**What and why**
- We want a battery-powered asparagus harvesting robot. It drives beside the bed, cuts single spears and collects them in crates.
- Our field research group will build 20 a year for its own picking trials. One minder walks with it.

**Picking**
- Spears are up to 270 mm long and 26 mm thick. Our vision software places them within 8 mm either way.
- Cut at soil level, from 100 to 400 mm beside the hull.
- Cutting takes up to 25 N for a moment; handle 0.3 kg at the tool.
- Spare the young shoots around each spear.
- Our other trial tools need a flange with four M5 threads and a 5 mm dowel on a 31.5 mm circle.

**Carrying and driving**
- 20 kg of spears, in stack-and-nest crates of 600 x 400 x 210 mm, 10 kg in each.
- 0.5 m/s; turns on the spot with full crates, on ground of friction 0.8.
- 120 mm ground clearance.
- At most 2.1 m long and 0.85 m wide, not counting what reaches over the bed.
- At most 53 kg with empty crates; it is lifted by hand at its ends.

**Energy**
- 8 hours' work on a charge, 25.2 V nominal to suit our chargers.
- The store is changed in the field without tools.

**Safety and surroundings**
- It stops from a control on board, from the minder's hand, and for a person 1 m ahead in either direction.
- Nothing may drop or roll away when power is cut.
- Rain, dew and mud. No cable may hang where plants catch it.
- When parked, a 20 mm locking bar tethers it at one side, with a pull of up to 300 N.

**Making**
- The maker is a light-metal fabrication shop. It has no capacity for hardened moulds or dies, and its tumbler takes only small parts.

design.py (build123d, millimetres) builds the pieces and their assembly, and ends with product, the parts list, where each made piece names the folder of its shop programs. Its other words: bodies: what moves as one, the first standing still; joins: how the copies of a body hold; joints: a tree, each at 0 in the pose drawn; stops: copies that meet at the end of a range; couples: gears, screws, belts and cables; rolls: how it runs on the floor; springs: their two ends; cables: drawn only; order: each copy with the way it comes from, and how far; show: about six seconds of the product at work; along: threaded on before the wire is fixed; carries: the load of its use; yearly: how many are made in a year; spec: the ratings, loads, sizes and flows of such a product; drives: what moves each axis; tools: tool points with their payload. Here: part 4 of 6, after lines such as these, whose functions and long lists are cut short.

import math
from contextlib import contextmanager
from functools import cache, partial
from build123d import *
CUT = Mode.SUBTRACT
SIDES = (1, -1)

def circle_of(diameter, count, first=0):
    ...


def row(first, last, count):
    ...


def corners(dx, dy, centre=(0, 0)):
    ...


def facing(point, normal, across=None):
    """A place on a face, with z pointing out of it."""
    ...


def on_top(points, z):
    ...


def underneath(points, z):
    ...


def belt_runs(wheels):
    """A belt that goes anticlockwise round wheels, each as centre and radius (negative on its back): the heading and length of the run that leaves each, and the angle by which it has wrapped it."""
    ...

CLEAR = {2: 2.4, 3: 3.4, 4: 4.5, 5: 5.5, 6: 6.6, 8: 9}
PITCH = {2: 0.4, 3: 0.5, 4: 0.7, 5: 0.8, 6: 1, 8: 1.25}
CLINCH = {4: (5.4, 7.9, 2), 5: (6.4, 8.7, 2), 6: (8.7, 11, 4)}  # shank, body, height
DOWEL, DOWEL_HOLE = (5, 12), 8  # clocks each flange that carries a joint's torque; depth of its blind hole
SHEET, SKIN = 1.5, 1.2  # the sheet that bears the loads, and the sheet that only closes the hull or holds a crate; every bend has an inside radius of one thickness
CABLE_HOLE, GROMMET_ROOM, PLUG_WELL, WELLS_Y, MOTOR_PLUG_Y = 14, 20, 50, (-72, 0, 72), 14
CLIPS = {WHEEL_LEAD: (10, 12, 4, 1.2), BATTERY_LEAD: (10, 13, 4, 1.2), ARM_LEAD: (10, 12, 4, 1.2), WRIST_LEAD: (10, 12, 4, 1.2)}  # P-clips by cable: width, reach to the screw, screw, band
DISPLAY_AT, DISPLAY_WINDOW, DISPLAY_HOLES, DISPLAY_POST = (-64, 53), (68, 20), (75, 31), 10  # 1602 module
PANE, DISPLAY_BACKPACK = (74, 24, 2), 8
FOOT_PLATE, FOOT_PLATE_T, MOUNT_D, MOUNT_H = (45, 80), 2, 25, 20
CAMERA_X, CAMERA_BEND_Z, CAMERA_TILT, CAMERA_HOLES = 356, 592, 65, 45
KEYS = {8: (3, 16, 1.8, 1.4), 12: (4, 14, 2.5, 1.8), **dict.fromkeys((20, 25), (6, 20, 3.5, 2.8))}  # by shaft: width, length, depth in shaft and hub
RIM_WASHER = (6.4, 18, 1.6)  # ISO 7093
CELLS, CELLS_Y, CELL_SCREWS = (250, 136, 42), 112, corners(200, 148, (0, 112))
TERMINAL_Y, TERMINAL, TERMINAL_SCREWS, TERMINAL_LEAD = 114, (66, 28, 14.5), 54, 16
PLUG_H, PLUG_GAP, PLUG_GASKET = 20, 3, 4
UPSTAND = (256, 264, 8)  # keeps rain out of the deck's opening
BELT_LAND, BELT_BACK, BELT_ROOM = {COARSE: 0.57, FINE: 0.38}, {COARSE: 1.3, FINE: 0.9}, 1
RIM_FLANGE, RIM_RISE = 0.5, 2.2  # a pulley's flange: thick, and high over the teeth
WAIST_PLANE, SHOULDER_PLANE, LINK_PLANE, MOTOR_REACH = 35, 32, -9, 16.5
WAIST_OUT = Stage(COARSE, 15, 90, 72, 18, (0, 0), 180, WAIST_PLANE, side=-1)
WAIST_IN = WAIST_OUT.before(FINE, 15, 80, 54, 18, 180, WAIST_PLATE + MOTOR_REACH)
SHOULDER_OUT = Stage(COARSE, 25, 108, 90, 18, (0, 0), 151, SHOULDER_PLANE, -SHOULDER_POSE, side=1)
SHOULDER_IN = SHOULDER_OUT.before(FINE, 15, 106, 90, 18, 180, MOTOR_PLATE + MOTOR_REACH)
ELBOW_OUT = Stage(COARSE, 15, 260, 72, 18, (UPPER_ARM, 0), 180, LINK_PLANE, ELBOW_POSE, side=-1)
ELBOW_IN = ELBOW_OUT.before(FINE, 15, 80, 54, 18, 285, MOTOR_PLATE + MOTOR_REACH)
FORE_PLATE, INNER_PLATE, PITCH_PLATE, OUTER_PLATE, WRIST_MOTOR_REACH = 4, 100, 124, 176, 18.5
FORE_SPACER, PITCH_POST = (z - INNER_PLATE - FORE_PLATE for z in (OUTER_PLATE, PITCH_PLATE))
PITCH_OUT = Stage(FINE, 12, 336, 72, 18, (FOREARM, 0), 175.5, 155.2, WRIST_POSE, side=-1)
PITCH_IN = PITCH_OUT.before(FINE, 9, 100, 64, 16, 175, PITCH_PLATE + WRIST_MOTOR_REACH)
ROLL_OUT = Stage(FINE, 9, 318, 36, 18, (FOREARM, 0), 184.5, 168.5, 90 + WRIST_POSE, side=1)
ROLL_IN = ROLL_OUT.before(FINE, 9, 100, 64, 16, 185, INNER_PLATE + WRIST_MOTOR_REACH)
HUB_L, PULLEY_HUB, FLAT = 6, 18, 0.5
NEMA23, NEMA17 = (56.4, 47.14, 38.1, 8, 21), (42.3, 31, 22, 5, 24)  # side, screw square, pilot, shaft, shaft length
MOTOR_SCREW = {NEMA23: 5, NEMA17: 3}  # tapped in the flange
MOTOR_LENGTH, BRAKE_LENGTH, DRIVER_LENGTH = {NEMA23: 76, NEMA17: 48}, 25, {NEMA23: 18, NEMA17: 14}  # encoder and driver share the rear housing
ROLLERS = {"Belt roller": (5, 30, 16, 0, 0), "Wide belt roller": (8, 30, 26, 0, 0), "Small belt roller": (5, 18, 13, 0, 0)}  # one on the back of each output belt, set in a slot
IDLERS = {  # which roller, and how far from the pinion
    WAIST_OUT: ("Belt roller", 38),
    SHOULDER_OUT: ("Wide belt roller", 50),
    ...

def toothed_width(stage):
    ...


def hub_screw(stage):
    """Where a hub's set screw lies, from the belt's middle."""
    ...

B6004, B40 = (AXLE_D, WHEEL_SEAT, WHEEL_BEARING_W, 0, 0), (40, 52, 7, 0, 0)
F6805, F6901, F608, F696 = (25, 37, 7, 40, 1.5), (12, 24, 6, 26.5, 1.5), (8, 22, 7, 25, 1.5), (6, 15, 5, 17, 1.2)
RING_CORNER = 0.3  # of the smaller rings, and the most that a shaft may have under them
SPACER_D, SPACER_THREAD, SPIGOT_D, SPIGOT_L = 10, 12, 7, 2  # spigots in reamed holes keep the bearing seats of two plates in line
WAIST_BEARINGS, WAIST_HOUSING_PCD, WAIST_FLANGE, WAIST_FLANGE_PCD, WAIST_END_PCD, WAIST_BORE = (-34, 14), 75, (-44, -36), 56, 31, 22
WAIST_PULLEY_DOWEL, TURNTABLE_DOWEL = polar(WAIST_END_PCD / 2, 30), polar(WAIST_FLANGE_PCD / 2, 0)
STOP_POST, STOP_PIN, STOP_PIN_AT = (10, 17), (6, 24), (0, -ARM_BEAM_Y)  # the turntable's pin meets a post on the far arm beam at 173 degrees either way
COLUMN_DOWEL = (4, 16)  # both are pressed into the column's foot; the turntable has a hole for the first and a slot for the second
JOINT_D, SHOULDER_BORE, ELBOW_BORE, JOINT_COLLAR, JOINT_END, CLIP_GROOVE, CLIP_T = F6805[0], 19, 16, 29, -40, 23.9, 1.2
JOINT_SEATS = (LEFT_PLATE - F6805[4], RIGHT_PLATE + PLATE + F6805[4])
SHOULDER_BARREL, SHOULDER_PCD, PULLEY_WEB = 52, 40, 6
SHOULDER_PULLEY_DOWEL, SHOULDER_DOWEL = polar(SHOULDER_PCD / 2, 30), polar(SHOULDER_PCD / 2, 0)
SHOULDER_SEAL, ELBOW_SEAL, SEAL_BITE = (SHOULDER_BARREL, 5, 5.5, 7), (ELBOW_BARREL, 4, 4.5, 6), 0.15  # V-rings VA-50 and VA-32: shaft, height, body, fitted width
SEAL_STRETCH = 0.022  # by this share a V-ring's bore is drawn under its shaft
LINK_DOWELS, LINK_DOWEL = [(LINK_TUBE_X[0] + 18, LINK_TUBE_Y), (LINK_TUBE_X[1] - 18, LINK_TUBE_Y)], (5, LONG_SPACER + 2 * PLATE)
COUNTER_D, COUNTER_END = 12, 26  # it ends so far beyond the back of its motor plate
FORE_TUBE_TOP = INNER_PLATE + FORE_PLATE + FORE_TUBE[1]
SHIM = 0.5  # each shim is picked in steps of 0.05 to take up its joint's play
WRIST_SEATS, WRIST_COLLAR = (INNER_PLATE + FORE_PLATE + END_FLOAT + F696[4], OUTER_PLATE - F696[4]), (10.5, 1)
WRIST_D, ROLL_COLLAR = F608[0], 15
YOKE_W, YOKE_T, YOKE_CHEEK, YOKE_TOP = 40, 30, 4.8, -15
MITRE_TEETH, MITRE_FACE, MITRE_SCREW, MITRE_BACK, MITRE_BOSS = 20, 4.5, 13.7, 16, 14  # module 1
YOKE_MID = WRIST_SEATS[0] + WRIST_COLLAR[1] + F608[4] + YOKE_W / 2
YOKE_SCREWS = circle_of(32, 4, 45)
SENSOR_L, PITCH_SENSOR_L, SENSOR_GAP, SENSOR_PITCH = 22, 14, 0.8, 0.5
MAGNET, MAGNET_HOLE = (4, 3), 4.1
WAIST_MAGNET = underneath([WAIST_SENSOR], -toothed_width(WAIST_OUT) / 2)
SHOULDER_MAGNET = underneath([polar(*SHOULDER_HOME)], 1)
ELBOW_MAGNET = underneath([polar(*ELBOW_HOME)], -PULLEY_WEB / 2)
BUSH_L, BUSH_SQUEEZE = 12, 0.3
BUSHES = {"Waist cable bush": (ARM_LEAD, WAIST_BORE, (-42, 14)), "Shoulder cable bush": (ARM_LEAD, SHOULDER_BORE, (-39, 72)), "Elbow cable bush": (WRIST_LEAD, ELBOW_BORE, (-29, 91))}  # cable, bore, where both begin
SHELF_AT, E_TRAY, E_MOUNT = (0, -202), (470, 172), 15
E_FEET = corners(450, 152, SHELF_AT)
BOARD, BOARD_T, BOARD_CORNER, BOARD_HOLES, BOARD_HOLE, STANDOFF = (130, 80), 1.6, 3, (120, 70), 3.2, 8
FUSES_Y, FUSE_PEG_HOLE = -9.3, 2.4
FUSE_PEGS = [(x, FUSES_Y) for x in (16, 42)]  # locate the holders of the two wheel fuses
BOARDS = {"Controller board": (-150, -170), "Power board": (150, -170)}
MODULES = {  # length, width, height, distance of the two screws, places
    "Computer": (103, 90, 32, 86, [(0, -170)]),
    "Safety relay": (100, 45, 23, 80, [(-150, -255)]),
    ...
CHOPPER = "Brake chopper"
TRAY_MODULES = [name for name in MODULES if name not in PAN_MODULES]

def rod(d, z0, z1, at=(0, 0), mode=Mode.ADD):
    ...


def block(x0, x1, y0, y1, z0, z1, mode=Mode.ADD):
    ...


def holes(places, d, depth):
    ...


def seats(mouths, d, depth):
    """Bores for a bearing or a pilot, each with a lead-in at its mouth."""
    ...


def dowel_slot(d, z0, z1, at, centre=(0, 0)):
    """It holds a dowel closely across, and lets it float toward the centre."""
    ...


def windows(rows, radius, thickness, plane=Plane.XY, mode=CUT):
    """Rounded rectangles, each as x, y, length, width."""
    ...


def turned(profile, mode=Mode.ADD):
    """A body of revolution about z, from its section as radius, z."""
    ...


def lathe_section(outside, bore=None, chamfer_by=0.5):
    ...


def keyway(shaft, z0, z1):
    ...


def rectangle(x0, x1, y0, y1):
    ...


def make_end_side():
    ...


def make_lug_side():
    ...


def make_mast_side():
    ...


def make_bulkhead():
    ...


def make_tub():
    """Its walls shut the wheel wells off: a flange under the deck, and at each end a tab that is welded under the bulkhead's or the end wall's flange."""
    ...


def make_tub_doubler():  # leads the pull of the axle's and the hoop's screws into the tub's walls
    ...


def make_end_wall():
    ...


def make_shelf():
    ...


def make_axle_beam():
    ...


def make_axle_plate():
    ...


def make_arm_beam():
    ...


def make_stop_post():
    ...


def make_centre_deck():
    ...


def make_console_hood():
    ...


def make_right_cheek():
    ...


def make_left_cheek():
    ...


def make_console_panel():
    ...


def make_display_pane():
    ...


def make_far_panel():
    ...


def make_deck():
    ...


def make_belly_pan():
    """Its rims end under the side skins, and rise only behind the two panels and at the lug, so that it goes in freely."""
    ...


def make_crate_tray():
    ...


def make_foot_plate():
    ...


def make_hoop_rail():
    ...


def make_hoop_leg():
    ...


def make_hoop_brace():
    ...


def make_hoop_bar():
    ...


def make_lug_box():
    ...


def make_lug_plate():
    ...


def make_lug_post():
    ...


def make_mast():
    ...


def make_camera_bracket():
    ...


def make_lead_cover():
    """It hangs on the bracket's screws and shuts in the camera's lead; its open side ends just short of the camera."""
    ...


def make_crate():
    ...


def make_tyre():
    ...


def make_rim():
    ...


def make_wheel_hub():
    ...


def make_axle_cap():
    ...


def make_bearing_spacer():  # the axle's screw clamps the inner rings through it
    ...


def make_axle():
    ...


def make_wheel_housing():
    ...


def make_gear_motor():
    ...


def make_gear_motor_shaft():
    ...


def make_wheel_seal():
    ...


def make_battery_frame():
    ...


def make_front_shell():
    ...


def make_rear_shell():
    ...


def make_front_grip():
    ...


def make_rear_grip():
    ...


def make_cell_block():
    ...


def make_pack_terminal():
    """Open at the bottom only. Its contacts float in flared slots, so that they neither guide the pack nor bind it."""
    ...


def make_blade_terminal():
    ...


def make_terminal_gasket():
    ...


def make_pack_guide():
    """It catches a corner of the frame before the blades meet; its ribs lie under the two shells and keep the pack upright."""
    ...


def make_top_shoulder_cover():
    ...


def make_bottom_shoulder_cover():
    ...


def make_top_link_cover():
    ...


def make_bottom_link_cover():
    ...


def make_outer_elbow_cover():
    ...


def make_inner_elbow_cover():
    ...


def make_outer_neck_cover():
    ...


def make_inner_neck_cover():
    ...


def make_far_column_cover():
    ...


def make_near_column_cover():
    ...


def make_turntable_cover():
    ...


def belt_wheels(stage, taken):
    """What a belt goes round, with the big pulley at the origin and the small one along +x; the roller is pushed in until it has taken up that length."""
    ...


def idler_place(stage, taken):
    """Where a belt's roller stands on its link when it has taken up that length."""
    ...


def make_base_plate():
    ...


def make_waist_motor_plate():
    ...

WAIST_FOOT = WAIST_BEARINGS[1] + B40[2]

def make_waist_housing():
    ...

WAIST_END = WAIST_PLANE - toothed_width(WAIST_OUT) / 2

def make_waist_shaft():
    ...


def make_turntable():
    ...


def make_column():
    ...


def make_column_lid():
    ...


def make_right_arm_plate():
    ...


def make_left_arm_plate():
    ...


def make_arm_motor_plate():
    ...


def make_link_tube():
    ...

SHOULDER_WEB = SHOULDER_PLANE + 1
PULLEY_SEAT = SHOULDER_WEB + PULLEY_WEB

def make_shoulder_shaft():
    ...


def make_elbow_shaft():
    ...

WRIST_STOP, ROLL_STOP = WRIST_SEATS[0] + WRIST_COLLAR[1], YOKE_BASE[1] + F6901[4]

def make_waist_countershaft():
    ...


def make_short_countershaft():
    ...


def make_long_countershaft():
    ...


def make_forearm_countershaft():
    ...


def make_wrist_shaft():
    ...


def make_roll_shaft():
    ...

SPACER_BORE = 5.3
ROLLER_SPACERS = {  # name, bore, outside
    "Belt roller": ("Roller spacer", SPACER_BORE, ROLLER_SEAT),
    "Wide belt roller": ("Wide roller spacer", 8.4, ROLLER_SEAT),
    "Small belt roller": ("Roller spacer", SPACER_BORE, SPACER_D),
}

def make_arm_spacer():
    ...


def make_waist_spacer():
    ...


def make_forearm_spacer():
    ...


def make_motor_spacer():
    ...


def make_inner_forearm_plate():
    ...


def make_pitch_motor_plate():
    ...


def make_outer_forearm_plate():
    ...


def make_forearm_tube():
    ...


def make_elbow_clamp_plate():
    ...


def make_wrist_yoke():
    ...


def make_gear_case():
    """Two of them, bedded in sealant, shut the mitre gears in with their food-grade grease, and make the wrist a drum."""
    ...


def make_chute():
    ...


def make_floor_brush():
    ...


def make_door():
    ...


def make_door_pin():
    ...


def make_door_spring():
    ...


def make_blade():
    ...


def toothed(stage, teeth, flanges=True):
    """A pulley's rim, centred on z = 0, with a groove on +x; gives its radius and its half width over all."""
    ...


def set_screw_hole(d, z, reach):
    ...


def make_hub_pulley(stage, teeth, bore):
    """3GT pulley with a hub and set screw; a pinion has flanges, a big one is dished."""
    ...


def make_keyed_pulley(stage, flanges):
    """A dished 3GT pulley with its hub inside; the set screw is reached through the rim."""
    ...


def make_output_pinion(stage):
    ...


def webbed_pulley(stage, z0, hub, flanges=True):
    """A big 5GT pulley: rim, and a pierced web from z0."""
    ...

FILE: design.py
def make_waist_pulley():
    z0 = WAIST_END - WAIST_PLANE
    with BuildPart() as pulley:
        webbed_pulley(WAIST_OUT, z0, 44)
        turned(rectangle(B40[0] / 2, 22, WAIST_FOOT + SHIM - WAIST_PLANE, z0))
        holes(WAIST_MAGNET, MAGNET_HOLE, MAGNET[1])
        rod(WAIST_BORE, z0, 0, mode=CUT)
        dowel_slot(DOWEL[0], z0, 0, WAIST_PULLEY_DOWEL)
        holes(on_top(circle_of(WAIST_END_PCD, 6), z0 + PULLEY_WEB), CLEAR[4], PULLEY_WEB)
    return pulley.part


def make_shoulder_pulley():
    z0, z1 = SHOULDER_WEB - SHOULDER_PLANE, PULLEY_SEAT - SHOULDER_PLANE
    with BuildPart() as pulley:
        webbed_pulley(SHOULDER_OUT, z0, SHOULDER_BARREL, flanges=False)
        rod(JOINT_COLLAR, z0, z1, mode=CUT)
        dowel_slot(DOWEL[0], z0, z1, SHOULDER_PULLEY_DOWEL)
        holes(SHOULDER_MAGNET, MAGNET_HOLE, MAGNET[1])
        holes(on_top(circle_of(SHOULDER_PCD, 4), z1), CLEAR[5], PULLEY_WEB)
    return pulley.part


def make_elbow_pulley():
    z0, z1 = JOINT_SEATS[0] + F6805[2] - LINK_PLANE, JOINT_SEATS[1] - F6805[2] - LINK_PLANE
    with BuildPart() as pulley:
        webbed_pulley(ELBOW_OUT, -PULLEY_WEB / 2, 38)
        turned(lathe_section([(JOINT_COLLAR, z0, z0 + 2), (36, z0 + 2, z1 - 2), (JOINT_COLLAR, z1 - 2, z1)]))
        seats([Pos(0, 0, z1)], JOINT_D, z1 - z0)
        keyway(JOINT_D, z0, z1)
        holes(ELBOW_MAGNET, MAGNET_HOLE, MAGNET[1])
    return pulley.part


PITCH_PULLEY_FLOOR = 4


def make_pitch_pulley():
    """It lies on the yoke's cheek and holds that bearing's flange down against the mitre gear's thrust."""
    with BuildPart() as pulley:
        r, half = toothed(PITCH_OUT, PITCH_OUT.big)
        rod(2 * r - 6, PITCH_PULLEY_FLOOR - half, half, mode=CUT)
        rod(F608[3] + 0.2, -half, F608[4] - half, mode=CUT)
        rod(F608[1] - 1, -half, half, mode=CUT)
        holes(on_top(YOKE_SCREWS, 0), CLEAR[3], half)
    return pulley.part


def make_roll_pulley():
    with BuildPart() as pulley:
        r, half = toothed(ROLL_OUT, ROLL_OUT.big)
        rod(WRIST_D, -half, half, mode=CUT)
        set_screw_hole(4, 0, r)
    return pulley.part


def make_belt(stage):
    """An endless toothed belt round a big pulley at the origin, a small one along +x, and its roller."""
    p, wheels = stage.pitch, belt_wheels(stage, stage.slack)
    runs = belt_runs(wheels)
    start = wheels[0][1] * (math.pi * 3 / 2 - (runs[-1][0] % math.tau))  # teeth are counted from the far side of the big pulley

    def point(s, out):
        s = (s + start) % (p * stage.teeth)
        for ((x, y), r), (heading, length, wrap) in zip(wheels, runs):
            beyond = s - r * wrap
            if beyond < length + 1e-4:
                turn, straight = heading + min(beyond, 0) / r, max(beyond, 0)
                return x + (r + out) * math.sin(turn) + straight * math.cos(turn), y - (r + out) * math.cos(turn) + straight * math.sin(turn)
            s = beyond - length

    land, back, s = 0.03 - BELT_LAND[p], BELT_BACK[p], -start
    tooth = [(-0.29 * p, land), (-0.13 * p, land - 0.37 * p), (0.13 * p, land - 0.37 * p), (0.29 * p, land)]
    with BuildLine() as back_line:
        for k, ((_, r), (_, length, wrap)) in enumerate(zip(wheels, runs)):
            arc = ThreePointArc(*(point(s + share * r * wrap, back) for share in (0, 0.5, 1)))
            s += r * wrap + length
            Line(arc @ 1, point(s if k < len(wheels) - 1 else -start, back))
    tooth_line = Wire.make_polygon([point((k + stage.phase) * p + s, out) for k in range(stage.teeth) for s, out in tooth])
    with BuildPart() as belt:
        extrude(Face(back_line.wire(), [tooth_line]), amount=stage.width, dir=(0, 0, 1), clean=False)
    return belt.part


def make_mitre_gear():
    """Its pitch cone's tip is the origin; the teeth stand a quarter pitch off the set screw."""
    cone = MITRE_TEETH / math.sqrt(2)
    inner = 1 - MITRE_FACE / cone
    at = lambda height, share: (share * (cone + height) / math.sqrt(2), share * (cone - height) / math.sqrt(2))
    flank = [(-1.6, 0.95), (-0.5, 0.88), (0, 0.74), (0.5, 0.55), (1, 0.31)]
    section = lambda share: Wire.make_polygon([(at(h, share)[0], s * share * w, at(h, share)[1]) for s in SIDES for h, w in flank[::s]])
    tooth = Solid.make_loft([section(0.999), section(inner + 0.001)], ruled=True)
    with BuildPart() as gear:
        turned([(WRIST_D / 2, at(-2, inner)[1]), at(-2, inner), at(-1.25, inner), at(-1.25, 1), at(-2.7, 1), (at(-2.7, 1)[0], MITRE_BACK - 0.5), (MITRE_BOSS / 2, MITRE_BACK - 0.5), (MITRE_BOSS / 2, MITRE_BACK), (WRIST_D / 2, MITRE_BACK)])
        add([Rot(0, 0, (k + 0.25) * 360 / MITRE_TEETH) * tooth for k in range(MITRE_TEETH)])
        set_screw_hole(3, MITRE_SCREW, 9)
    return gear.part


def make_stepper(nema, brake):
    """Flange at z = 0, shaft toward +z; the sockets for the bus, in and out, and for a sensor face +x."""
    (side, square, pilot, shaft, _), length, driver = nema, MOTOR_LENGTH[nema], DRIVER_LENGTH[nema]
    back = -length - BRAKE_LENGTH * brake - driver
    with BuildPart() as motor:
        block(-side / 2, side / 2, -side / 2, side / 2, -length, 0)
        chamfer(motor.edges().filter_by(Axis.Z), 3.5)
        rod(pilot, 0, 1.6)
        if brake:
            rod(side - 2, back, -length)
        windows([(0, 0, side - 4, side - 4)], 6, driver, Plane.XY.offset(back), Mode.ADD)
        block(side / 2 - 2, side / 2 + 3, -13, 13, back + 2, back + driver - 2)
        rod(shaft + 0.1, -20, 2, mode=CUT)
        holes(on_top(corners(square, square), 0), MOTOR_SCREW[nema], MOTOR_SCREW[nema] + 2)
    return motor.part


def make_stepper_shaft(nema):
    d, length = nema[3:]
    with BuildPart() as shaft:
        turned(lathe_section([(d, -19.9, length)], chamfer_by=0.3))
        block(d / 2 - FLAT, d, -d, d, 2, length, CUT)
    return shaft.part


def race(bearing):
    return bearing[0] + 0.32 * (bearing[1] - bearing[0])


def make_inner_ring(bearing):
    with BuildPart() as ring:
        turned(rectangle(bearing[0] / 2, race(bearing) / 2, 0, bearing[2]))
        chamfer(ring.edges().filter_by(GeomType.CIRCLE).sort_by(SortBy.RADIUS)[:2], RING_CORNER)
    return ring.part


def make_outer_ring(bearing):
    """With its balls and seals; a flange lies at z = 0."""
    _, outside, width, flange_d, flange_w = bearing
    r0, r1 = race(bearing) / 2 + 0.02, outside / 2 - 0.16 * (outside - bearing[0])
    with BuildPart() as ring:
        turned([(r0, 0.3), (r1, 0.3), (r1, 0), (outside / 2, 0), (outside / 2, width), (r1, width), (r1, width - 0.3), (r0, width - 0.3)])
        if flange_d:
            turned(rectangle(outside / 2, flange_d / 2, 0, flange_w))
    return ring.part


def make_sleeve(bore, outside, length):
    with BuildPart() as sleeve:
        turned(rectangle(bore / 2, outside / 2, 0, length))
    return sleeve.part


def make_v_ring(shaft, height, body, width):
    """As fitted: its back lies at z = 0, and its lip bears on a face at that width."""
    lip, bore = width + SEAL_BITE, -SEAL_STRETCH * shaft / 2
    section = [(bore, 0), (height, 0), (height, body - 1.2), (1.2, body - 0.7), (height, lip - 0.65), (height, lip), (height - 0.6, lip), (0, body), (bore, body)]
    with BuildPart() as ring:
        turned([(shaft / 2 + r, z) for r, z in section])
    return ring.part


def make_circlip():
    with BuildPart() as clip:
        turned(rectangle(CLIP_GROOVE / 2, CLIP_GROOVE / 2 + 2.6, 0, CLIP_T))
        block(-6, 6, -CLIP_GROOVE / 2 - 4, -CLIP_GROOVE / 2, 0, CLIP_T)
        block(-2, 2, -JOINT_D, 0, 0, CLIP_T, CUT)
        holes(on_top([(s * 4, -CLIP_GROOVE / 2 - 1.8) for s in SIDES], CLIP_T), 2, CLIP_T)
    return clip.part


def make_key(width, length):
    with BuildPart() as key:
        with BuildSketch(Plane.YZ):
            SlotOverall(length, width, rotation=90)
        extrude(amount=width)
    return key.part


def make_pin(d, length):
    with BuildPart() as pin:
        turned(lathe_section([(d, 0, length)], chamfer_by=0.3))
    return pin.part


# ================================================================ electrics
def circuit_board():
    with BuildPart() as board:
        windows([(0, 0, *BOARD)], BOARD_CORNER, BOARD_T, mode=Mode.ADD)
        holes(on_top(corners(*BOARD_HOLES), BOARD_T), BOARD_HOLE, BOARD_T)
    return board.part


def make_controller_board():
    return circuit_board()


def make_power_board():
    with BuildPart() as board:
        add(circuit_board())
        holes(on_top(FUSE_PEGS, BOARD_T), FUSE_PEG_HOLE, BOARD_T)
    return board.part


def module_screws(name):
    return [(s * MODULES[name][3] / 2, 0) for s in SIDES]


def module_seats(name, z):
    """Where the screws of every unit of that name go in, from below."""
    return [Pos(*at) * screw for at in MODULES[name][4] for screw in underneath(module_screws(name), z)]


def make_electronics_tray():
    with BuildPart() as tray:
        windows([(*SHELF_AT, *E_TRAY)], 8, SHEET, mode=Mode.ADD)
        windows([(*at, 100, 56) for at in BOARDS.values()] + [(*MODULES["Computer"][4][0], 70, 76)], 8, SHEET)
        windows([(*at, MODULES[name][3] - 14, 30) for name in ("Safety relay", "Converter", "Battery combiner") for at in MODULES[name][4]], 8, SHEET)
        holes(on_top(E_FEET, SHEET), CLEAR[4], SHEET)
        holes(on_top([p for at in BOARDS.values() for p in corners(*BOARD_HOLES, at)], SHEET), 4.2, SHEET)
        holes([at for name in TRAY_MODULES for at in module_seats(name, 0)], CLEAR[3], SHEET)
    return tray.part


def make_module(name):
    """A cased unit with a ribbed top and a row of plug-in terminals on each of two sides."""
    length, width, height = MODULES[name][:3]
    with BuildPart() as unit:
        windows([(0, 0, length, width)], 2, height, mode=Mode.ADD)
        for s in SIDES:
            block(-length / 2, length / 2, s * (width / 2 - 8), s * width / 2, height - 8, height, CUT)
            holes([facing((x, s * width / 2, height - 11), (0, s, 0)) for x in row(-12, 12, 4)], 3, 5)
        for x in row(8 - length / 2, length / 2 - 8, 5):
            block(x - 2, x + 2, -width / 2, width / 2, height - 4, height, CUT)
        holes(underneath(module_screws(name), 0), 3, 6)
    return unit.part


def make_camera():
    with BuildPart() as camera:
        with BuildSketch():
            SlotOverall(90, 25)
        extrude(amount=25)
        for x, d in ((-32, 9), (-17, 7), (3, 10), (33, 7)):
            rod(d, 24, 25, (x, 0), CUT)
        holes(underneath([(s * CAMERA_HOLES / 2, 0) for s in SIDES], 0), 3, 5)
    return camera.part


def make_stud_unit(d, height, edge):
    """A sealed round case on an M16 stud, through which its lead leaves."""
    with BuildPart() as unit:
        rod(d, 0, height)
        fillet(unit.edges().group_by(Axis.Z)[-1], edge)
        rod(16, -10, 0)
    return unit.part


def make_button_body():
    with BuildPart() as body:
        turned(lathe_section([(22, -14, 0), (30, 0, 8)], chamfer_by=1))
        block(-7, 7, -7, 7, -36, -14)
        rod(25, 5, 8, mode=CUT)
    return body.part


def make_button_cap():
    with BuildPart() as cap:
        rod(25, 5, 9.5)
        fillet(cap.edges().group_by(Axis.Z)[-1], 1)
    return cap.part


def make_stop_body():
    with BuildPart() as body:
        turned(lathe_section([(22, -14, 0), (29.5, 0, 2)]))
        block(-7.5, 7.5, -7.5, 7.5, -47, -14)
    return body.part


def make_stop_head():
    with BuildPart() as head:
        turned([(0, 2), (17, 2), (17.5, 22), (20, 24), (20, 32), (17, 35), (0, 36)])
    return head.part


def make_toggle():
    with BuildPart() as toggle:
        block(-8.75, 8.75, -12, 12, -20 - SHEET, -SHEET)
        rod(12, -SHEET, 8)
        with Locations(Pos(0, 0, 6) * Rot(9, 0, 0)):
            Cone(2, 3, 18, align=(Align.CENTER, Align.CENTER, Align.MIN))
            with Locations((0, 0, 18)):
                Sphere(3.02)
    return toggle.part


def make_display():
    with BuildPart() as display:
        block(-40, 40, -18, 18, -1.6, 0)
        block(-35.5, 35.5, -12, 12, 0, DISPLAY_POST - PANE[2] - 0.3)
        block(-32, 10, -3, 16, -1.6 - DISPLAY_BACKPACK, -1.6)
        holes(on_top(corners(*DISPLAY_HOLES), 0), CLEAR[3], 1.6)
    return display.part


def make_grommet(opening):
    """It sits in a sheet that lies under z = 0; its skin is pierced to fit the cable."""
    r = CABLE_HOLE / 2
    with BuildPart() as grommet:
        turned([(0, 2), (r + 1, 2), (r + 2, 1), (r + 2, 0), (r, 0), (r, -SHEET), (r + 2, -SHEET), (r + 2, -SHEET - 1), (r + 1, -SHEET - 2), (r - 2, -SHEET - 2), (r - 2, 1.4), (0, 1.4)])
        if opening:
            rod(opening, 0, 2, mode=CUT)
    return grommet.part


def make_p_clip(d):
    """The cable runs along y; the screw is at +x."""
    width, reach, screw, band = CLIPS[d]
    with BuildPart() as clip:
        with BuildSketch(Plane.XZ):
            Rectangle(reach + width / 2, 2 * band, align=(Align.MIN, Align.MIN))
            with Locations((0, d / 2 + band)):
                Circle(d / 2 + band)
                Circle(d / 2, mode=CUT)
        extrude(amount=width / 2, both=True)
        rod(screw + 0.4, 0, 2 * band, (reach, 0), CUT)
    return clip.part


def make_mount(d, height, thread):
    with BuildPart() as mount:
        turned([(0, 0), (d / 2, 0), (d / 2, 2), (d / 2 - 1, height / 2), (d / 2, height - 2), (d / 2, height), (0, height)])
        holes([Pos(0, 0, height), Rot(180, 0, 0)], thread, thread + 2)
    return mount.part


# ================================================================ fasteners
def socket(across, top, depth):
    with BuildSketch(Plane.XY.offset(top)) as hexagon:
        RegularPolygon(across / 2, 6, major_radius=False)
    extrude(hexagon.sketch, amount=-depth, mode=CUT)


def make_cap_screw(d, length):  # ISO 4762
    head, key = {3: (5.5, 2.5), 4: (7, 3), 5: (8.5, 4), 6: (10, 5)}[d]
    with BuildPart() as screw:
        turned([(0, -length), (0.39 * d, -length), (d / 2, 0.12 * d - length), (d / 2, 0), (head / 2, 0), (head / 2, 0.9 * d), (head / 2 - 0.1 * d, d), (0, d)])
        socket(key, d, 0.55 * d)
    return screw.part


def make_button_screw(d, length):  # ISO 7380
    head, key = {3: (5.7, 2), 4: (7.6, 2.5), 5: (9.5, 3), 6: (10.5, 4), 8: (14, 5)}[d]
    with BuildPart() as screw:
        with BuildSketch(Plane.XZ):
            with BuildLine():
                Polyline((0.4 * d, 0.55 * d), (0, 0.55 * d), (0, -length), (0.39 * d, -length), (d / 2, 0.12 * d - length), (d / 2, 0), (head / 2, 0), (head / 2, 0.08 * d))
                RadiusArc((0.4 * d, 0.55 * d), (head / 2, 0.08 * d), 1.1 * d)
            make_face()
        revolve(axis=Axis.Z)
        socket(key, 0.55 * d, 0.33 * d)
    return screw.part


def make_sunk_screw(d, length):  # ISO 10642
    with BuildPart() as screw:
        turned([(0, -length), (0.4 * d, -length), (d / 2, 0.1 * d - length), (d / 2, -0.62 * d), (1.12 * d, 0), (0, 0)])
        socket(5, 0, 0.44 * d)
    return screw.part


def make_tapping_screw(d, length):
    with BuildPart() as screw:
        turned([(0, -length), (0.1 * d, -length), (d / 2, 0.8 * d - length), (d / 2, 0), (0.95 * d, 0), (0.95 * d, 0.48 * d), (0.63 * d, 0.83 * d), (0, 0.83 * d)])
        with Locations(Pos(0, 0, 0.83 * d), Pos(0, 0, 0.83 * d) * Rot(0, 0, 90)):
            Box(d, 0.2 * d, 0.9 * d, mode=CUT)
    return screw.part


def make_set_screw(d, length):  # ISO 4026
    with BuildPart() as screw:
        turned([(0, -length), (0.39 * d, -length), (d / 2, 0.12 * d - length), (d / 2, 0), (0, 0)])
        socket(d / 2, 0, 0.49 * d)
    return screw.part


def make_clinch_nut(d):
    shank, body, height = CLINCH[d]
    with BuildPart() as nut:
        turned([(d / 2, -0.9), (shank / 2, -0.9), (shank / 2, 0), (body / 2, 0), (body / 2, height), (d / 2, height)])
    return nut.part


def make_lock_nut(d):  # ISO 10511
    across, height, collar = {4: (7, 3.2, 5), 5: (8, 4.7, 6.2), 8: (13, 6.8, 9.2)}[d]
    with BuildPart() as nut:
        add(make_nut(d, across, height))
        turned([(d / 2, height), (0.47 * across, height), (0.4 * across, collar), (d / 2, collar)])
    return nut.part


def make_nut(d, across, height):
    with BuildPart() as nut:
        with BuildSketch():
            RegularPolygon(across / 2, 6, major_radius=False)
        extrude(amount=height)
        rod(d, 0, height, mode=CUT)
    return nut.part


# ================================================================ the list of pieces
SHEET_ALLOY, PLATE_ALLOY, TUBE_ALLOY, SHAFT_STEEL = "aluminium 5052-H32", "aluminium 6061-T6", "aluminium 6063-T6", "stainless steel 420"  # the shafts' bar is bought hardened and tempered
HULL_GREY, BLACK, COVER_GREY, BARE = "#4d4a50 paint", "#161616 paint", "#8f9092 plastic", "aluminium"
BUTTON_COLOURS = {"Green": "#1e7a28", "Red": "#a82420", "Blue": "#1818a8"}
makers, pieces = {}, {}


def made(material, finish, *functions):
    for make in functions:
        folder = make.__name__.removeprefix("make_")
        name = folder.replace("_", " ").capitalize()
        makers[name], pieces[name] = make, {"folder": folder, "material": material, "finish": finish}


def bought(name, make, sold_as, material=None, finish=None, grams=None, **more):
    facts = {"bought": sold_as, "material": material, "finish": finish, "grams": grams, **more}
    makers[name], pieces[name] = make, {key: value for key, value in facts.items() if value}
    return name


def threads(mouths, d, depth, pitch=None, male=False):
    return [{"male": male, "d": d, "pitch": pitch or PITCH[d], "from": list(at.position), "to": list((at * Pos(0, 0, -depth)).position)} for at in mouths]


def set_screw_thread(d, z, reach, bore):
    return threads([facing((reach, 0, z), (1, 0, 0))], d, reach - bore / 2)


def bearing(name, sizes, sold_as, grams=None):
    for ring, make, share in (("inner", make_inner_ring, 0.3), ("outer", make_outer_ring, 0.7)):
        bought(f"{name} {ring} ring", partial(make, sizes), sold_as, *(("bearing steel 100Cr6", "steel", round(grams * share, 1)) if grams else ()))


def stepper(name, sold_as, nema, brake, grams, rotor_grams):
    tapped_holes = threads(on_top(corners(nema[1], nema[1]), 0), MOTOR_SCREW[nema], MOTOR_SCREW[nema] + 2)
    bought(name, partial(make_stepper, nema, brake), sold_as, "steel", "black paint", grams, threads=tapped_holes)
    bought(f"{name} shaft", partial(make_stepper_shaft, nema), sold_as, "steel", "steel", rotor_grams)


def panel_nut(name, d, pitch, across, height, grams):
    bought(name, partial(make_nut, d, across, height), f"thin panel nut M{d}x{pitch}", "brass", "nickel", grams, threads=threads([Pos(0, 0, height)], d, height, pitch))


made(SHEET_ALLOY, HULL_GREY, make_end_side, make_lug_side, make_mast_side, make_bulkhead, make_tub, make_end_wall, make_shelf, make_centre_deck, make_console_hood, make_right_cheek, make_left_cheek)
made(SHEET_ALLOY, HULL_GREY, make_console_panel, make_far_panel, make_deck, make_lug_box, make_lug_plate, make_camera_bracket, make_lead_cover)
made(SHEET_ALLOY, BARE, make_belly_pan, make_electronics_tray, make_tub_doubler, make_column_lid)
made(SHEET_ALLOY, BLACK, make_crate_tray, make_foot_plate)
made(TUBE_ALLOY, HULL_GREY, make_arm_beam, make_mast)
made(TUBE_ALLOY, BLACK, make_axle_beam, make_hoop_rail, make_hoop_leg, make_hoop_brace, make_hoop_bar)
made(TUBE_ALLOY, BARE, make_link_tube, make_forearm_tube)
made(PLATE_ALLOY, HULL_GREY, make_lug_post, make_stop_post)
made(PLATE_ALLOY, BLACK, make_axle_plate, make_column)
made(PLATE_ALLOY, BARE, make_wheel_housing, make_wheel_hub, make_bearing_spacer, make_axle_cap, make_base_plate, make_waist_motor_plate, make_waist_housing, make_waist_shaft, make_waist_spacer, make_turntable, make_motor_spacer)
made(PLATE_ALLOY, BARE, make_right_arm_plate, make_left_arm_plate, make_arm_motor_plate, make_arm_spacer, make_inner_forearm_plate, make_outer_forearm_plate, make_pitch_motor_plate, make_forearm_spacer, make_elbow_clamp_plate, make_wrist_yoke)
made("aluminium 7075-T6", BARE, make_shoulder_shaft, make_elbow_shaft)
made(SHAFT_STEEL, "stainless steel", make_axle, make_waist_countershaft, make_short_countershaft, make_long_countershaft, make_forearm_countershaft, make_wrist_shaft, make_roll_shaft)
made("stainless steel 303", "stainless steel", make_door_pin)
made("stainless steel 420", "stainless steel", make_blade)
made("acrylic", "clear", make_display_pane)
made("PA12", COVER_GREY, make_top_shoulder_cover, make_bottom_shoulder_cover, make_top_link_cover, make_bottom_link_cover, make_outer_elbow_cover, make_inner_elbow_cover)
made("PA12", COVER_GREY, make_outer_neck_cover, make_inner_neck_cover, make_far_column_cover, make_near_column_cover, make_gear_case, make_chute, make_door)
made("PA12", "#161616 plastic", make_turntable_cover, make_pack_guide)
made("ABS V0", COVER_GREY, make_front_shell, make_rear_shell)
made("HDPE", COVER_GREY, make_battery_frame)
made("HDPE", "#3f7030 plastic", make_front_grip, make_rear_grip)
made("FR4", "green", make_controller_board, make_power_board)

WHEEL = "pneumatic wheel 4.00-6, chevron tread on a plastic rim"
GEAR_MOTOR = "brushless planetary gear motor 24 V 125 W, 130:1, 30 N m, 45 N m peak, with encoder and 24 V power-off brake"
bought("Crate", make_crate, "stack-and-nest crate 600 x 400 x 210", "PP", "#1f7a2a plastic", 1500)
bought("Tyre", make_tyre, WHEEL, "rubber", "black rubber", 1150)
bought("Rim", make_rim, WHEEL, "PP", "#161616 plastic", 300)
bought("Gear motor", make_gear_motor, GEAR_MOTOR, "steel", "black paint", 1860)
bought("Gear motor shaft", make_gear_motor_shaft, GEAR_MOTOR, "steel", "steel", 40)
bought("Wheel seal", make_wheel_seal, "shaft seal 30 x 42 x 7", "rubber NBR", "black rubber", 8)

for width, length, *_ in KEYS.values():
    bought(f"Key {width}", partial(make_key, width, length), f"parallel key DIN 6885 A {width} x {width} x {length}", "steel C45", "steel", round(width * width * length / 137, 1))
bought("Shoulder V-ring", partial(make_v_ring, *SHOULDER_SEAL), "V-ring seal VA-50, for shafts of 48 to 53", "rubber NBR", "black rubber", 5)
bought("Elbow V-ring", partial(make_v_ring, *ELBOW_SEAL), "V-ring seal VA-32, for shafts of 31 to 33", "rubber NBR", "black rubber", 2)
for name, (d, bore, _) in BUSHES.items():
    bought(name, partial(make_sleeve, d, bore + BUSH_SQUEEZE, BUSH_L), f"split rubber cable bush for a {d} mm cable in a {bore} mm bore, {BUSH_L} long", "rubber EPDM", "black rubber", round((bore ** 2 - d ** 2) * BUSH_L / 1100, 1))
bought("Rim washer", partial(make_sleeve, *RIM_WASHER), "large washer ISO 7093 M6, 18 x 1.6", "steel", "zinc steel", 2.8)
bought("Circlip", make_circlip, "shaft circlip DIN 471 25 x 1.2", "spring steel", "blackened steel", 1.9, flexible=True)
bought("Tray mount", partial(make_mount, MOUNT_D, MOUNT_H, 6), "rubber mount 25 x 20, M6 female at both ends", "rubber NR", "black rubber", 22, threads=threads([Pos(0, 0, MOUNT_H), Rot(180, 0, 0)], 6, 8))
bought("Electronics mount", partial(make_mount, E_MOUNT, E_MOUNT, 4), "rubber mount 15 x 15, M4 female at both ends", "rubber NR", "black rubber", 7, threads=threads([Pos(0, 0, E_MOUNT), Rot(180, 0, 0)], 4, 6))
bearing("Wheel bearing", B6004, "BEARING 6004")
bearing("Waist bearing", B40, "sealed angular contact ball bearing 40 x 52 x 7", 30)
bearing("Joint bearing", F6805, "flanged ball bearing F6805-2RS, 25 x 37 x 7", 24)
bearing("Countershaft bearing", F608, "flanged ball bearing F608-2RS, 8 x 22 x 7", 13)
bearing("Forearm bearing", F696, "flanged ball bearing F696-2RS, 6 x 15 x 5", 4.3)
bearing("Pitch bearing", F608, "flanged stainless ball bearing SF608-2RS, 8 x 22 x 7", 13)
bearing("Wrist bearing", F6901, "flanged stainless ball bearing SF6901-2RS, 12 x 24 x 6", 11)
for (name, sizes), grams in zip(ROLLERS.items(), (32, 46, 12)):
    bearing(name, sizes, "smooth belt idler on two sealed ball bearings, {} x {} x {}".format(*sizes), grams)
BUS_DRIVE = "IP54, with built-in CAN driver for 18 to 36 V, sensor input and absolute multi-turn encoder"
BUS_BRAKE = "24 V power-off brake that is held open at half voltage"
for name in ("Waist motor", "Arm motor"):
    stepper(name, f"closed-loop stepper motor NEMA 23, 2.2 N m, 4 A, {BUS_DRIVE}, and {BUS_BRAKE}", NEMA23, True, 1415, 15)
stepper("Pitch motor", f"closed-loop stepper motor NEMA 17, 0.55 N m, 2 A, {BUS_DRIVE}, and {BUS_BRAKE}", NEMA17, True, 554, 6)
stepper("Wrist motor", f"closed-loop stepper motor NEMA 17, 0.55 N m, 2 A, {BUS_DRIVE}", NEMA17, False, 424, 6)


def pulley_name(stage, teeth):
    return f"timing pulley {stage.pitch}GT, {teeth} teeth, for a {stage.width} mm belt"


HUB_PULLEYS = {  # stage, teeth, bore, grams
    "Motor pinion": (SHOULDER_IN, SHOULDER_IN.small, NEMA23[3], 9),
    "Wrist motor pinion": (ROLL_IN, ROLL_IN.small, NEMA17[3], 7),
    "Pitch pinion": (PITCH_OUT, PITCH_OUT.small, WRIST_D, 8),
    "Roll pinion": (ROLL_OUT, ROLL_OUT.small, WRIST_D, 7),
    "Pulley 64": (ROLL_IN, ROLL_IN.big, WRIST_D, 37),
}
for name, (stage, teeth, bore, grams) in HUB_PULLEYS.items():
    bought(name, partial(make_hub_pulley, stage, teeth, bore), f"{pulley_name(stage, teeth)}, bore {bore}", "aluminium", BARE, grams, threads=set_screw_thread(4, hub_screw(stage), PULLEY_HUB / 2, bore))
for stage, flanges, grams in ((WAIST_IN, True, 37), (SHOULDER_IN, False, 68)):
    thread = set_screw_thread(4, 0, PULLEY_HUB / 2 + 1, F608[0] + 2 * KEYS[F608[0]][3])
    bought(f"Pulley {stage.big}", partial(make_keyed_pulley, stage, flanges), f"{pulley_name(stage, stage.big)}, bore 8 with keyway", "aluminium", BARE, grams, threads=thread)
for name, stage, grams in (("Output pinion", WAIST_OUT, 18), ("Shoulder pinion", SHOULDER_OUT, 28)):
    thread = set_screw_thread(4, 0, 11.5, COUNTER_D + 2 * KEYS[COUNTER_D][3])
    bought(name, partial(make_output_pinion, stage), f"{pulley_name(stage, stage.small)}, bore 12 with keyway", "aluminium", BARE, grams, threads=thread)
bought("Waist pulley", make_waist_pulley, f"{pulley_name(WAIST_OUT, WAIST_OUT.big)}, flanged, bored, drilled and slotted to order", "aluminium", BARE, 141)
bought("Shoulder pulley", make_shoulder_pulley, f"{pulley_name(SHOULDER_OUT, SHOULDER_OUT.big)}, bored, drilled and slotted to order", "aluminium", BARE, 217)
bought("Elbow pulley", make_elbow_pulley, f"{pulley_name(ELBOW_OUT, ELBOW_OUT.big)}, flanged, bored, keyed and drilled to order", "aluminium", BARE, 166)
bought("Pitch pulley", make_pitch_pulley, f"{pulley_name(PITCH_OUT, PITCH_OUT.big)}, flanged, bored and drilled to order", "aluminium", BARE, 49)
bought("Roll pulley", make_roll_pulley, f"{pulley_name(ROLL_OUT, ROLL_OUT.big)}, flanged, bore 8", "aluminium", BARE, 23, threads=set_screw_thread(4, 0, 15, WRIST_D))
bought("Mitre gear", make_mitre_gear, "case-hardened mitre gear, module 1, 20 teeth, bore 8", "steel 16MnCr5", "steel", 11, threads=set_screw_thread(3, MITRE_SCREW, 8, WRIST_D))
BELTS = {"Waist belt": WAIST_OUT, "Waist motor belt": WAIST_IN, "Shoulder belt": SHOULDER_OUT, "Shoulder motor belt": SHOULDER_IN, "Elbow belt": ELBOW_OUT, "Elbow motor belt": ELBOW_IN,
         "Pitch belt": PITCH_OUT, "Pitch motor belt": PITCH_IN, "Roll belt": ROLL_OUT, "Roll motor belt": ROLL_IN}
for name, stage in BELTS.items():
    length, width = stage.pitch * stage.teeth, stage.width
    bought(name, partial(make_belt, stage), f"timing belt {stage.pitch}GT, {width} wide, endless, {length} long, {stage.teeth} teeth", "rubber CR", "black rubber", round(length * width * stage.pitch / 1200))
ROLL_SLEEVE = (YOKE_MID + YOKE_W / 2 + F608[4], ROLL_OUT.plane - toothed_width(ROLL_OUT) / 2 - RIM_FLANGE)
for name, bore, outside, grams in (("Waist shim", B40[0], 44, 1), ("Joint shim", JOINT_D, JOINT_COLLAR, 0.7), ("Wrist shim", F696[1], 18, 0.3)):
    bought(name, partial(make_sleeve, bore, outside, SHIM), f"shim ring {bore} x {outside} x {SHIM}", "steel", "steel", grams)
for name, bore, outside, length in (("Wrist sleeve", WRIST_D, WRIST_COLLAR[0], ROLL_SLEEVE[1] - ROLL_SLEEVE[0]), ("Roll bearing sleeve", F6901[0], ROLL_COLLAR, ROLL_STOP - MITRE_BACK - 2 * F6901[2])):
    bought(name, partial(make_sleeve, bore, outside, length), f"spacer sleeve {bore} x {outside} x {length:.1f}", "aluminium", BARE, round((outside ** 2 - bore ** 2) * length / 470, 1))
bought("Home magnet", partial(make_sleeve, 0, *MAGNET), "MAGNET {}x{}".format(*MAGNET))
for name, length in (("Home sensor", SENSOR_L), ("Pitch sensor", PITCH_SENSOR_L)):
    bought(name, partial(make_pin, 5, length), f"Hall sensor M5x0.5, {length} long, 5 to 30 V, NPN", "stainless steel", "stainless steel", 2, threads=threads([Pos(0, 0, length)], 5, length, SENSOR_PITCH, True))
for name, (d, length) in (("Column dowel", COLUMN_DOWEL), ("Flange dowel", DOWEL), ("Link dowel", LINK_DOWEL), ("Stop pin", STOP_PIN)):
    bought(name, partial(make_pin, d, length), f"ISO2338 {d}x{length}")
for name, length in (("Pitch motor post", PITCH_POST), ("Forearm post", OUTER_PLATE - FORE_TUBE_TOP)):
    bought(name, partial(make_sleeve, SPACER_BORE, SPACER_D, length), f"spacer sleeve {SPACER_BORE} x {SPACER_D} x {length}", "aluminium", BARE, round(0.15 * length, 1))
bought("Floor brush", make_floor_brush, "strip brush 40 long, back 8 x 3, food-grade nylon bristles 0.3 x 20.5", "PA6", "black plastic", 2)
bought("Door spring", make_door_spring, "torsion spring, wire 0.7, 7.4 across, 9 turns, 11.8 N mm a radian, fitted 90 degrees from free", "stainless spring steel 301", "stainless steel", 0.7, flexible=True)

bought("Cell block", make_cell_block, "lithium-ion battery 7S7P, 25.2 V, 23.5 Ah, cased, with 60 A protection board, 60 A fuse and thermistor", "ABS", "#204a90 plastic", 2500, threads=threads(underneath(CELL_SCREWS, 0), 5, 10))
TERMINAL_MOUTHS = underneath([(s * TERMINAL_SCREWS / 2, 0) for s in SIDES], 0)
bought("Pack terminal", make_pack_terminal, "hooded battery blade socket with floating contacts and a panel seal, 2 poles, 80 A, IP65 when mated", "PA6", "black plastic", 38, threads=threads(TERMINAL_MOUTHS, 4, 7))
bought("Blade terminal", make_blade_terminal, "battery blade plug with a panel seal, 2 poles, 80 A, IP65 when mated", "PA6", "black plastic", 36, threads=threads(TERMINAL_MOUTHS, 4, 7.5))
bought("Terminal gasket", make_terminal_gasket, f"self-adhesive closed-cell EPDM gasket for the blade plug, {PLUG_GASKET} thick", "foam", "black rubber", 0.4)
MODULE_RATINGS = {
    "Wheel driver": ("potted dual brushless motor driver 18 to 50 V 2 x 15 A, CAN in and out, with two brake outputs on a 24 V supply of their own that hold at half voltage", 80),
    "Bus terminal": ("sealed distribution box, 6 ports, for power of 15 A, CAN and a 24 V line", 50),
    "Guard unit": ("evaluation unit for two ultrasonic safety sensors, 24 V 4 W, PL d, two safety outputs, IP65", 150),
    "Computer": ("edge-AI computer 12 V 15 W", 175),
    "Safety relay": ("safety relay 24 V with five two-channel inputs, four make contacts of 6 A, and reset input", 130),
    "Contactor": ("two-pole DC contactor, 2 x 30 A, 24 V economy coil", 85),
    "Converter": ("dual DC converter, 18 to 36 V in, 24 V 4 A and 12 V 3 A out", 110),
    "Battery combiner": ("dual ideal-diode battery combiner with remote switch, up to 36 V, 60 A on either input", 90),
    CHOPPER: ("brake chopper with its resistor and three diode inputs, on at 31 V, 100 W on a heat sink, 600 W for 2 s", 160),
}
for name, (sold_as, grams) in MODULE_RATINGS.items():
    bought(name, partial(make_module, name), sold_as, "aluminium", "black paint", grams, threads=threads(underneath(module_screws(name), 0), 3, 6))
bought("Board standoff", partial(make_sleeve, 3, 4.2, STANDOFF), f"STANDOFF M3x{STANDOFF}")
bought("Camera", make_camera, "stereo depth camera 90 x 25 x 25, USB 5 V 2 W", "aluminium", "dark grey paint", 75, threads=threads(underneath([(s * CAMERA_HOLES / 2, 0) for s in SIDES], 0), 3, 5))
for name, sizes, sold_as, grams in (
    ("Radio tag", (60, 28, 14), "ultra-wideband position tag 12 V 1 W", 60),
    ("Radio stop", (70, 26, 10), "receiver of a radio emergency stop, 24 V 2 W, PL d, two safety contacts, IP67", 100),
    ("Guard sensor", (24, 14, 1), "ultrasonic safety sensor, range 2.5 m, beam 34 x 10 degrees, IP69K", 20),
):
    bought(name, partial(make_stud_unit, *sizes), f"{sold_as}, M16 stud", "ASA", "black plastic", grams, threads=threads([Pos()], 16, 10, 1.5, True))
for colour, shade in BUTTON_COLOURS.items():
    sold_as = f"push button 22 mm, 24 V 1 A, {colour.lower()}"
    bought(f"{colour} button", make_button_body, sold_as, "PA6", "black plastic", 18, threads=threads([Pos()], 22, 14, 1, True))
    bought(f"{colour} button cap", make_button_cap, sold_as, "PC", f"{shade} plastic", 2)
STOP_BUTTON = "emergency stop button 22 mm, two break contacts, 24 V 3 A"
bought("Stop button", make_stop_body, STOP_BUTTON, "PA6", "black plastic", 30, threads=threads([Pos()], 22, 14, 1, True))
bought("Stop button head", make_stop_head, STOP_BUTTON, "PC", f"{BUTTON_COLOURS['Red']} plastic", 15)
bought("Toggle switch", make_toggle, "toggle switch 12 mm, 24 V 10 A", "brass", "chrome", 18, threads=threads([Pos(0, 0, 8)], 12, 8 + SHEET, 0.75, True))
bought("Display", make_display, "LCD module 1602, 5 V, with I2C backpack that carries its contrast trimmer and feeds its backlight", "FR4", "#14104a plastic", 36)
bought("Display spacer", partial(make_sleeve, 3.2, 6, DISPLAY_POST), f"spacer sleeve 3.2 x 6 x {DISPLAY_POST}", "PA6", "white plastic", 0.2)
bought("Nut M3", partial(make_nut, 3, 5.5, 2.4), "ISO4032 M3")
for d in (4, 5, 8):
    bought(f"Lock nut M{d}", partial(make_lock_nut, d), f"ISO10511 M{d}")
for name, opening in (("Blind grommet", 0), ("Camera grommet", 3.5)):
    bought(name, partial(make_grommet, opening), "rubber grommet, blind, for a 14 mm hole, 14 x 10, 1.5 mm panel" + f", pierced {opening}" * (opening > 0), "rubber", "black rubber", 1, flexible=True)
for (d, (width, _, screw, _)), grams in zip(CLIPS.items(), (0.8, 0.9, 0.8, 0.7)):
    bought(f"Cable clip {d}", partial(make_p_clip, d), f"nylon P-clip {d} mm, {width} wide, M{screw}, black", "PA6", "black plastic", grams)
bought("Deck upstand", partial(make_sleeve, *UPSTAND), "self-adhesive strip 4 x 8, 817 long, laid in a ring", "rubber EPDM", "black rubber", 30)
panel_nut("Button nut", 22, 1, 25, 3, 4)
panel_nut("Toggle nut", 12, 0.75, 14, 2, 1)
panel_nut("Tag nut", 16, 1.5, 19, 2.8, 2.6)
for d in CLINCH:
    bought(f"Clinch nut M{d}", partial(make_clinch_nut, d), f"CLINCH M{d}")
SCREWS = {"Cap": (make_cap_screw, "ISO4762 M"), "Button": (make_button_screw, "ISO7380 M"), "Sunk": (make_sunk_screw, "ISO10642 M"), "Set": (make_set_screw, "ISO4026 M"), "Tapping": (make_tapping_screw, "TAPPING ")}


# ================================================================ putting it together: each call places a copy and is a step of the order
places, bodies, joins, couples, rotor_joints, motors = {}, {"chassis": []}, [], [], [], {}
benches = [[]]
HOME, FLIP = Location(), Rot(180, 0, 0)


def way(frame, move):
    """A move in a frame as a move in the product; a plain number goes along the frame's z."""
    move = (0, 0, move) if isinstance(move, (int, float)) else move
    return [round(v, 4) for v in (frame * Pos(*move)).position - frame.position]


def arrive(copies, frame, moves):
    path = [way(frame, move) for move in moves]
    step = {"put": copies}
    if len(path) > 1:
        step["path"] = path
    elif path:
        step.update({"from": list(Vector(path[0]).normalized()), "travel": round(Vector(path[0]).length, 1)})
    benches[-1].append(step)


def come_by(*path):
    """Gives the last step a way round a corner."""
    benches[-1][-1] = {"put": benches[-1][-1]["put"], "path": [list(move) for move in path]}


def place(name, at, body):
    places.setdefault(name, []).append(at)
    bodies.setdefault(body, []).append(f"{name}-{len(places[name])}")
    return bodies[body][-1]


def put(name, at, *moves, body="chassis", **joined):
    """One copy, the moves that take it out again, and the copies that it is joined to."""
    copy = place(name, at, body)
    arrive([copy], at, moves)
    joins.extend([copy, other, kind] for kind, others in joined.items() for other in ([others] if isinstance(others, str) else others))
    return copy


def put_unit(parts, frame, *moves):
    """The parts of one bought unit, each as name, place, body."""
    copies = [place(*part) for part in parts]
    arrive(copies, frame, moves)
    return copies


def put_all(name, spots, move, body="chassis"):
    """Copies that don't touch each other; those that come the same way share a step."""
    lots = {}
    for at in spots:
        lots.setdefault(tuple(way(at, move)), []).append(place(name, at, body))
    for world_move, copies in lots.items():
        arrive(copies, HOME, [world_move])
    return sum(lots.values(), [])


def screws(kind, d, length, spots, body="chassis", frame=HOME, deep=0):
    make, standard = SCREWS[kind]
    name = bought(f"{kind} screw {'' if kind == 'Tapping' else 'M'}{d}x{length}", partial(make, d, length), f"{standard}{d}x{length}", finish="stainless steel" if kind in ("Button", "Sunk") else None)
    return put_all(name, [frame * at for at in spots], length + deep + 1, body)


def clinch(sheet, spots, grip, size=4, frame=HOME, body="chassis"):
    """Nuts pressed into a sheet whose back lies a grip behind each screw's head."""
    joins.extend([nut, sheet, "press"] for nut in put_all(f"Clinch nut M{size}", [frame * at * Pos(0, 0, -grip) * FLIP for at in spots], 3, body))


@contextmanager
def bench(name, frame, *moves):
    """What is built aside and then brought in as one."""
    benches.append([])
    yield
    steps = benches.pop()
    benches[-1].append({"group": name, "steps": steps})
    arrive([f"@{name}"], frame, moves)


def press_bearing(name, at, travel, seat, outer, inner):
    rings = put_unit([(f"{name} outer ring", at, outer), (f"{name} inner ring", at, inner)], at, travel)
    joins.append([rings[0], seat, "press"])
    return rings[1]


def bearing_on(name, at, travel, shaft, outer, inner):
    """A bearing that is pressed onto its shaft, and goes into its seat later; gives its outer ring."""
    rings = put_unit([(f"{name} outer ring", at, outer), (f"{name} inner ring", at, inner)], at, travel)
    press_fit(shaft, rings[1])
    return rings[0]


def put_dowel(frame, at, z, way_in, body, seat):
    """A flange's dowel, half in the piece that it is pressed into."""
    put("Flange dowel", frame * Pos(*at, z - DOWEL[1] / 2), way_in * DOWEL[1], body=body, press=seat)


def press_fit(shaft, *rings):
    joins.extend([ring, shaft, "press"] for ring in rings)


def axis_of(frame):
    return {"at": [round(v, 4) for v in frame.position], "axis": way(frame, 1)}


def hinge(name, on, moves, frame, **more):
    return {"name": name, "type": "hinge", "on": on, "moves": moves, **axis_of(frame), **more}


def on_flat(name, at, body, travel, shaft_d, z, screw=(4, 5)):
    """A pulley or gear, locked by a set screw on its shaft's flat."""
    copy = put(name, at, travel, body=body)
    screws("Set", *screw, [facing((shaft_d / 2 - FLAT + screw[1], 0, z), (1, 0, 0))], body, at)
    return copy


def put_key(shaft_d, at, body, *moves):
    width, _, depth, _ = KEYS[shaft_d]
    put(f"Key {width}", at * Pos(shaft_d / 2 - depth, 0), (depth + 0.5, 0, 0), *moves, body=body)


def on_key(name, at, body, travel, shaft_d):
    """A pulley on a key, kept in place by a set screw on the key's back."""
    width, _, depth, _ = KEYS[shaft_d]
    put_key(shaft_d, at, body)
    copy = put(name, at, travel, body=body)
    screws("Set", 4, 4, [facing((shaft_d / 2 - depth + width + 4, 0, 0), (1, 0, 0))], body, at)
    return copy


def with_magnet(name, at, mouths, body, *moves):
    with bench(f"{name.lower()} with magnet", at, *moves):
        copy = put(name, at, body=body)
        put("Home magnet", at * mouths[0] * Pos(0, 0, -MAGNET[1]), 6, body=body, glue=copy)
    return copy


def fit_roller(joint, stage, link, body, back, face, length):
    """A belt's tensioner: a screw through the slot from the plate's back, then spacer, roller and lock nut on its face."""
    name, roller = IDLERS[stage][0], f"{joint} roller"
    (d, _, width, *_), (spacer, bore, outside) = ROLLERS[name], ROLLER_SPACERS[name]
    frame = link * Pos(*idler_place(stage, stage.slack), face) * (FLIP if face < back else HOME)
    gap = round(2 * abs(stage.plane - face) - width) / 2
    screws("Button", d, length, underneath([(0, 0)], -abs(face - back)), body, frame)
    put(bought(f"{spacer} {gap:g}", partial(make_sleeve, bore, outside, gap), f"spacer sleeve {bore} x {outside} x {gap:g}", "aluminium", BARE, round((outside ** 2 - bore ** 2) * gap / 470, 1)), frame, length, body=body)
    seat = frame * Pos(0, 0, gap)
    put_unit([(f"{name} inner ring", seat, body), (f"{name} outer ring", seat, roller)], frame, length)
    put(f"Lock nut M{d}", seat * Pos(0, 0, width), 15, body=body)
    rotor_joints.append(hinge(roller, body, roller, seat))


def lay_belt(name, link, body):
    stage = BELTS[name]
    belt = put(name, link * Pos(*stage.at, stage.plane - stage.width / 2) * Rot(0, 0, stage.heading), body=body)
    benches[-1][-1]["in_place"] = "wound"  # it is endless, and is looped on while its pulleys can still be brought together
    return belt


def couple(name, link, body, big, small, drive, follows):
    couples.append({"follows": follows, "drive": drive, "between": [small, big], "belt": f"{name}-1"})
    rotor_joints.append(hinge(follows, body, follows, link * Pos(*BELTS[name].pinion)))


def wind_belt(name, link, body, *ends):
    lay_belt(name, link, body)
    couple(name, link, body, *ends)


def pinion_frame(link, stage):
    return link * Pos(*stage.pinion) * Rot(0, 0, stage.pinion_turn)
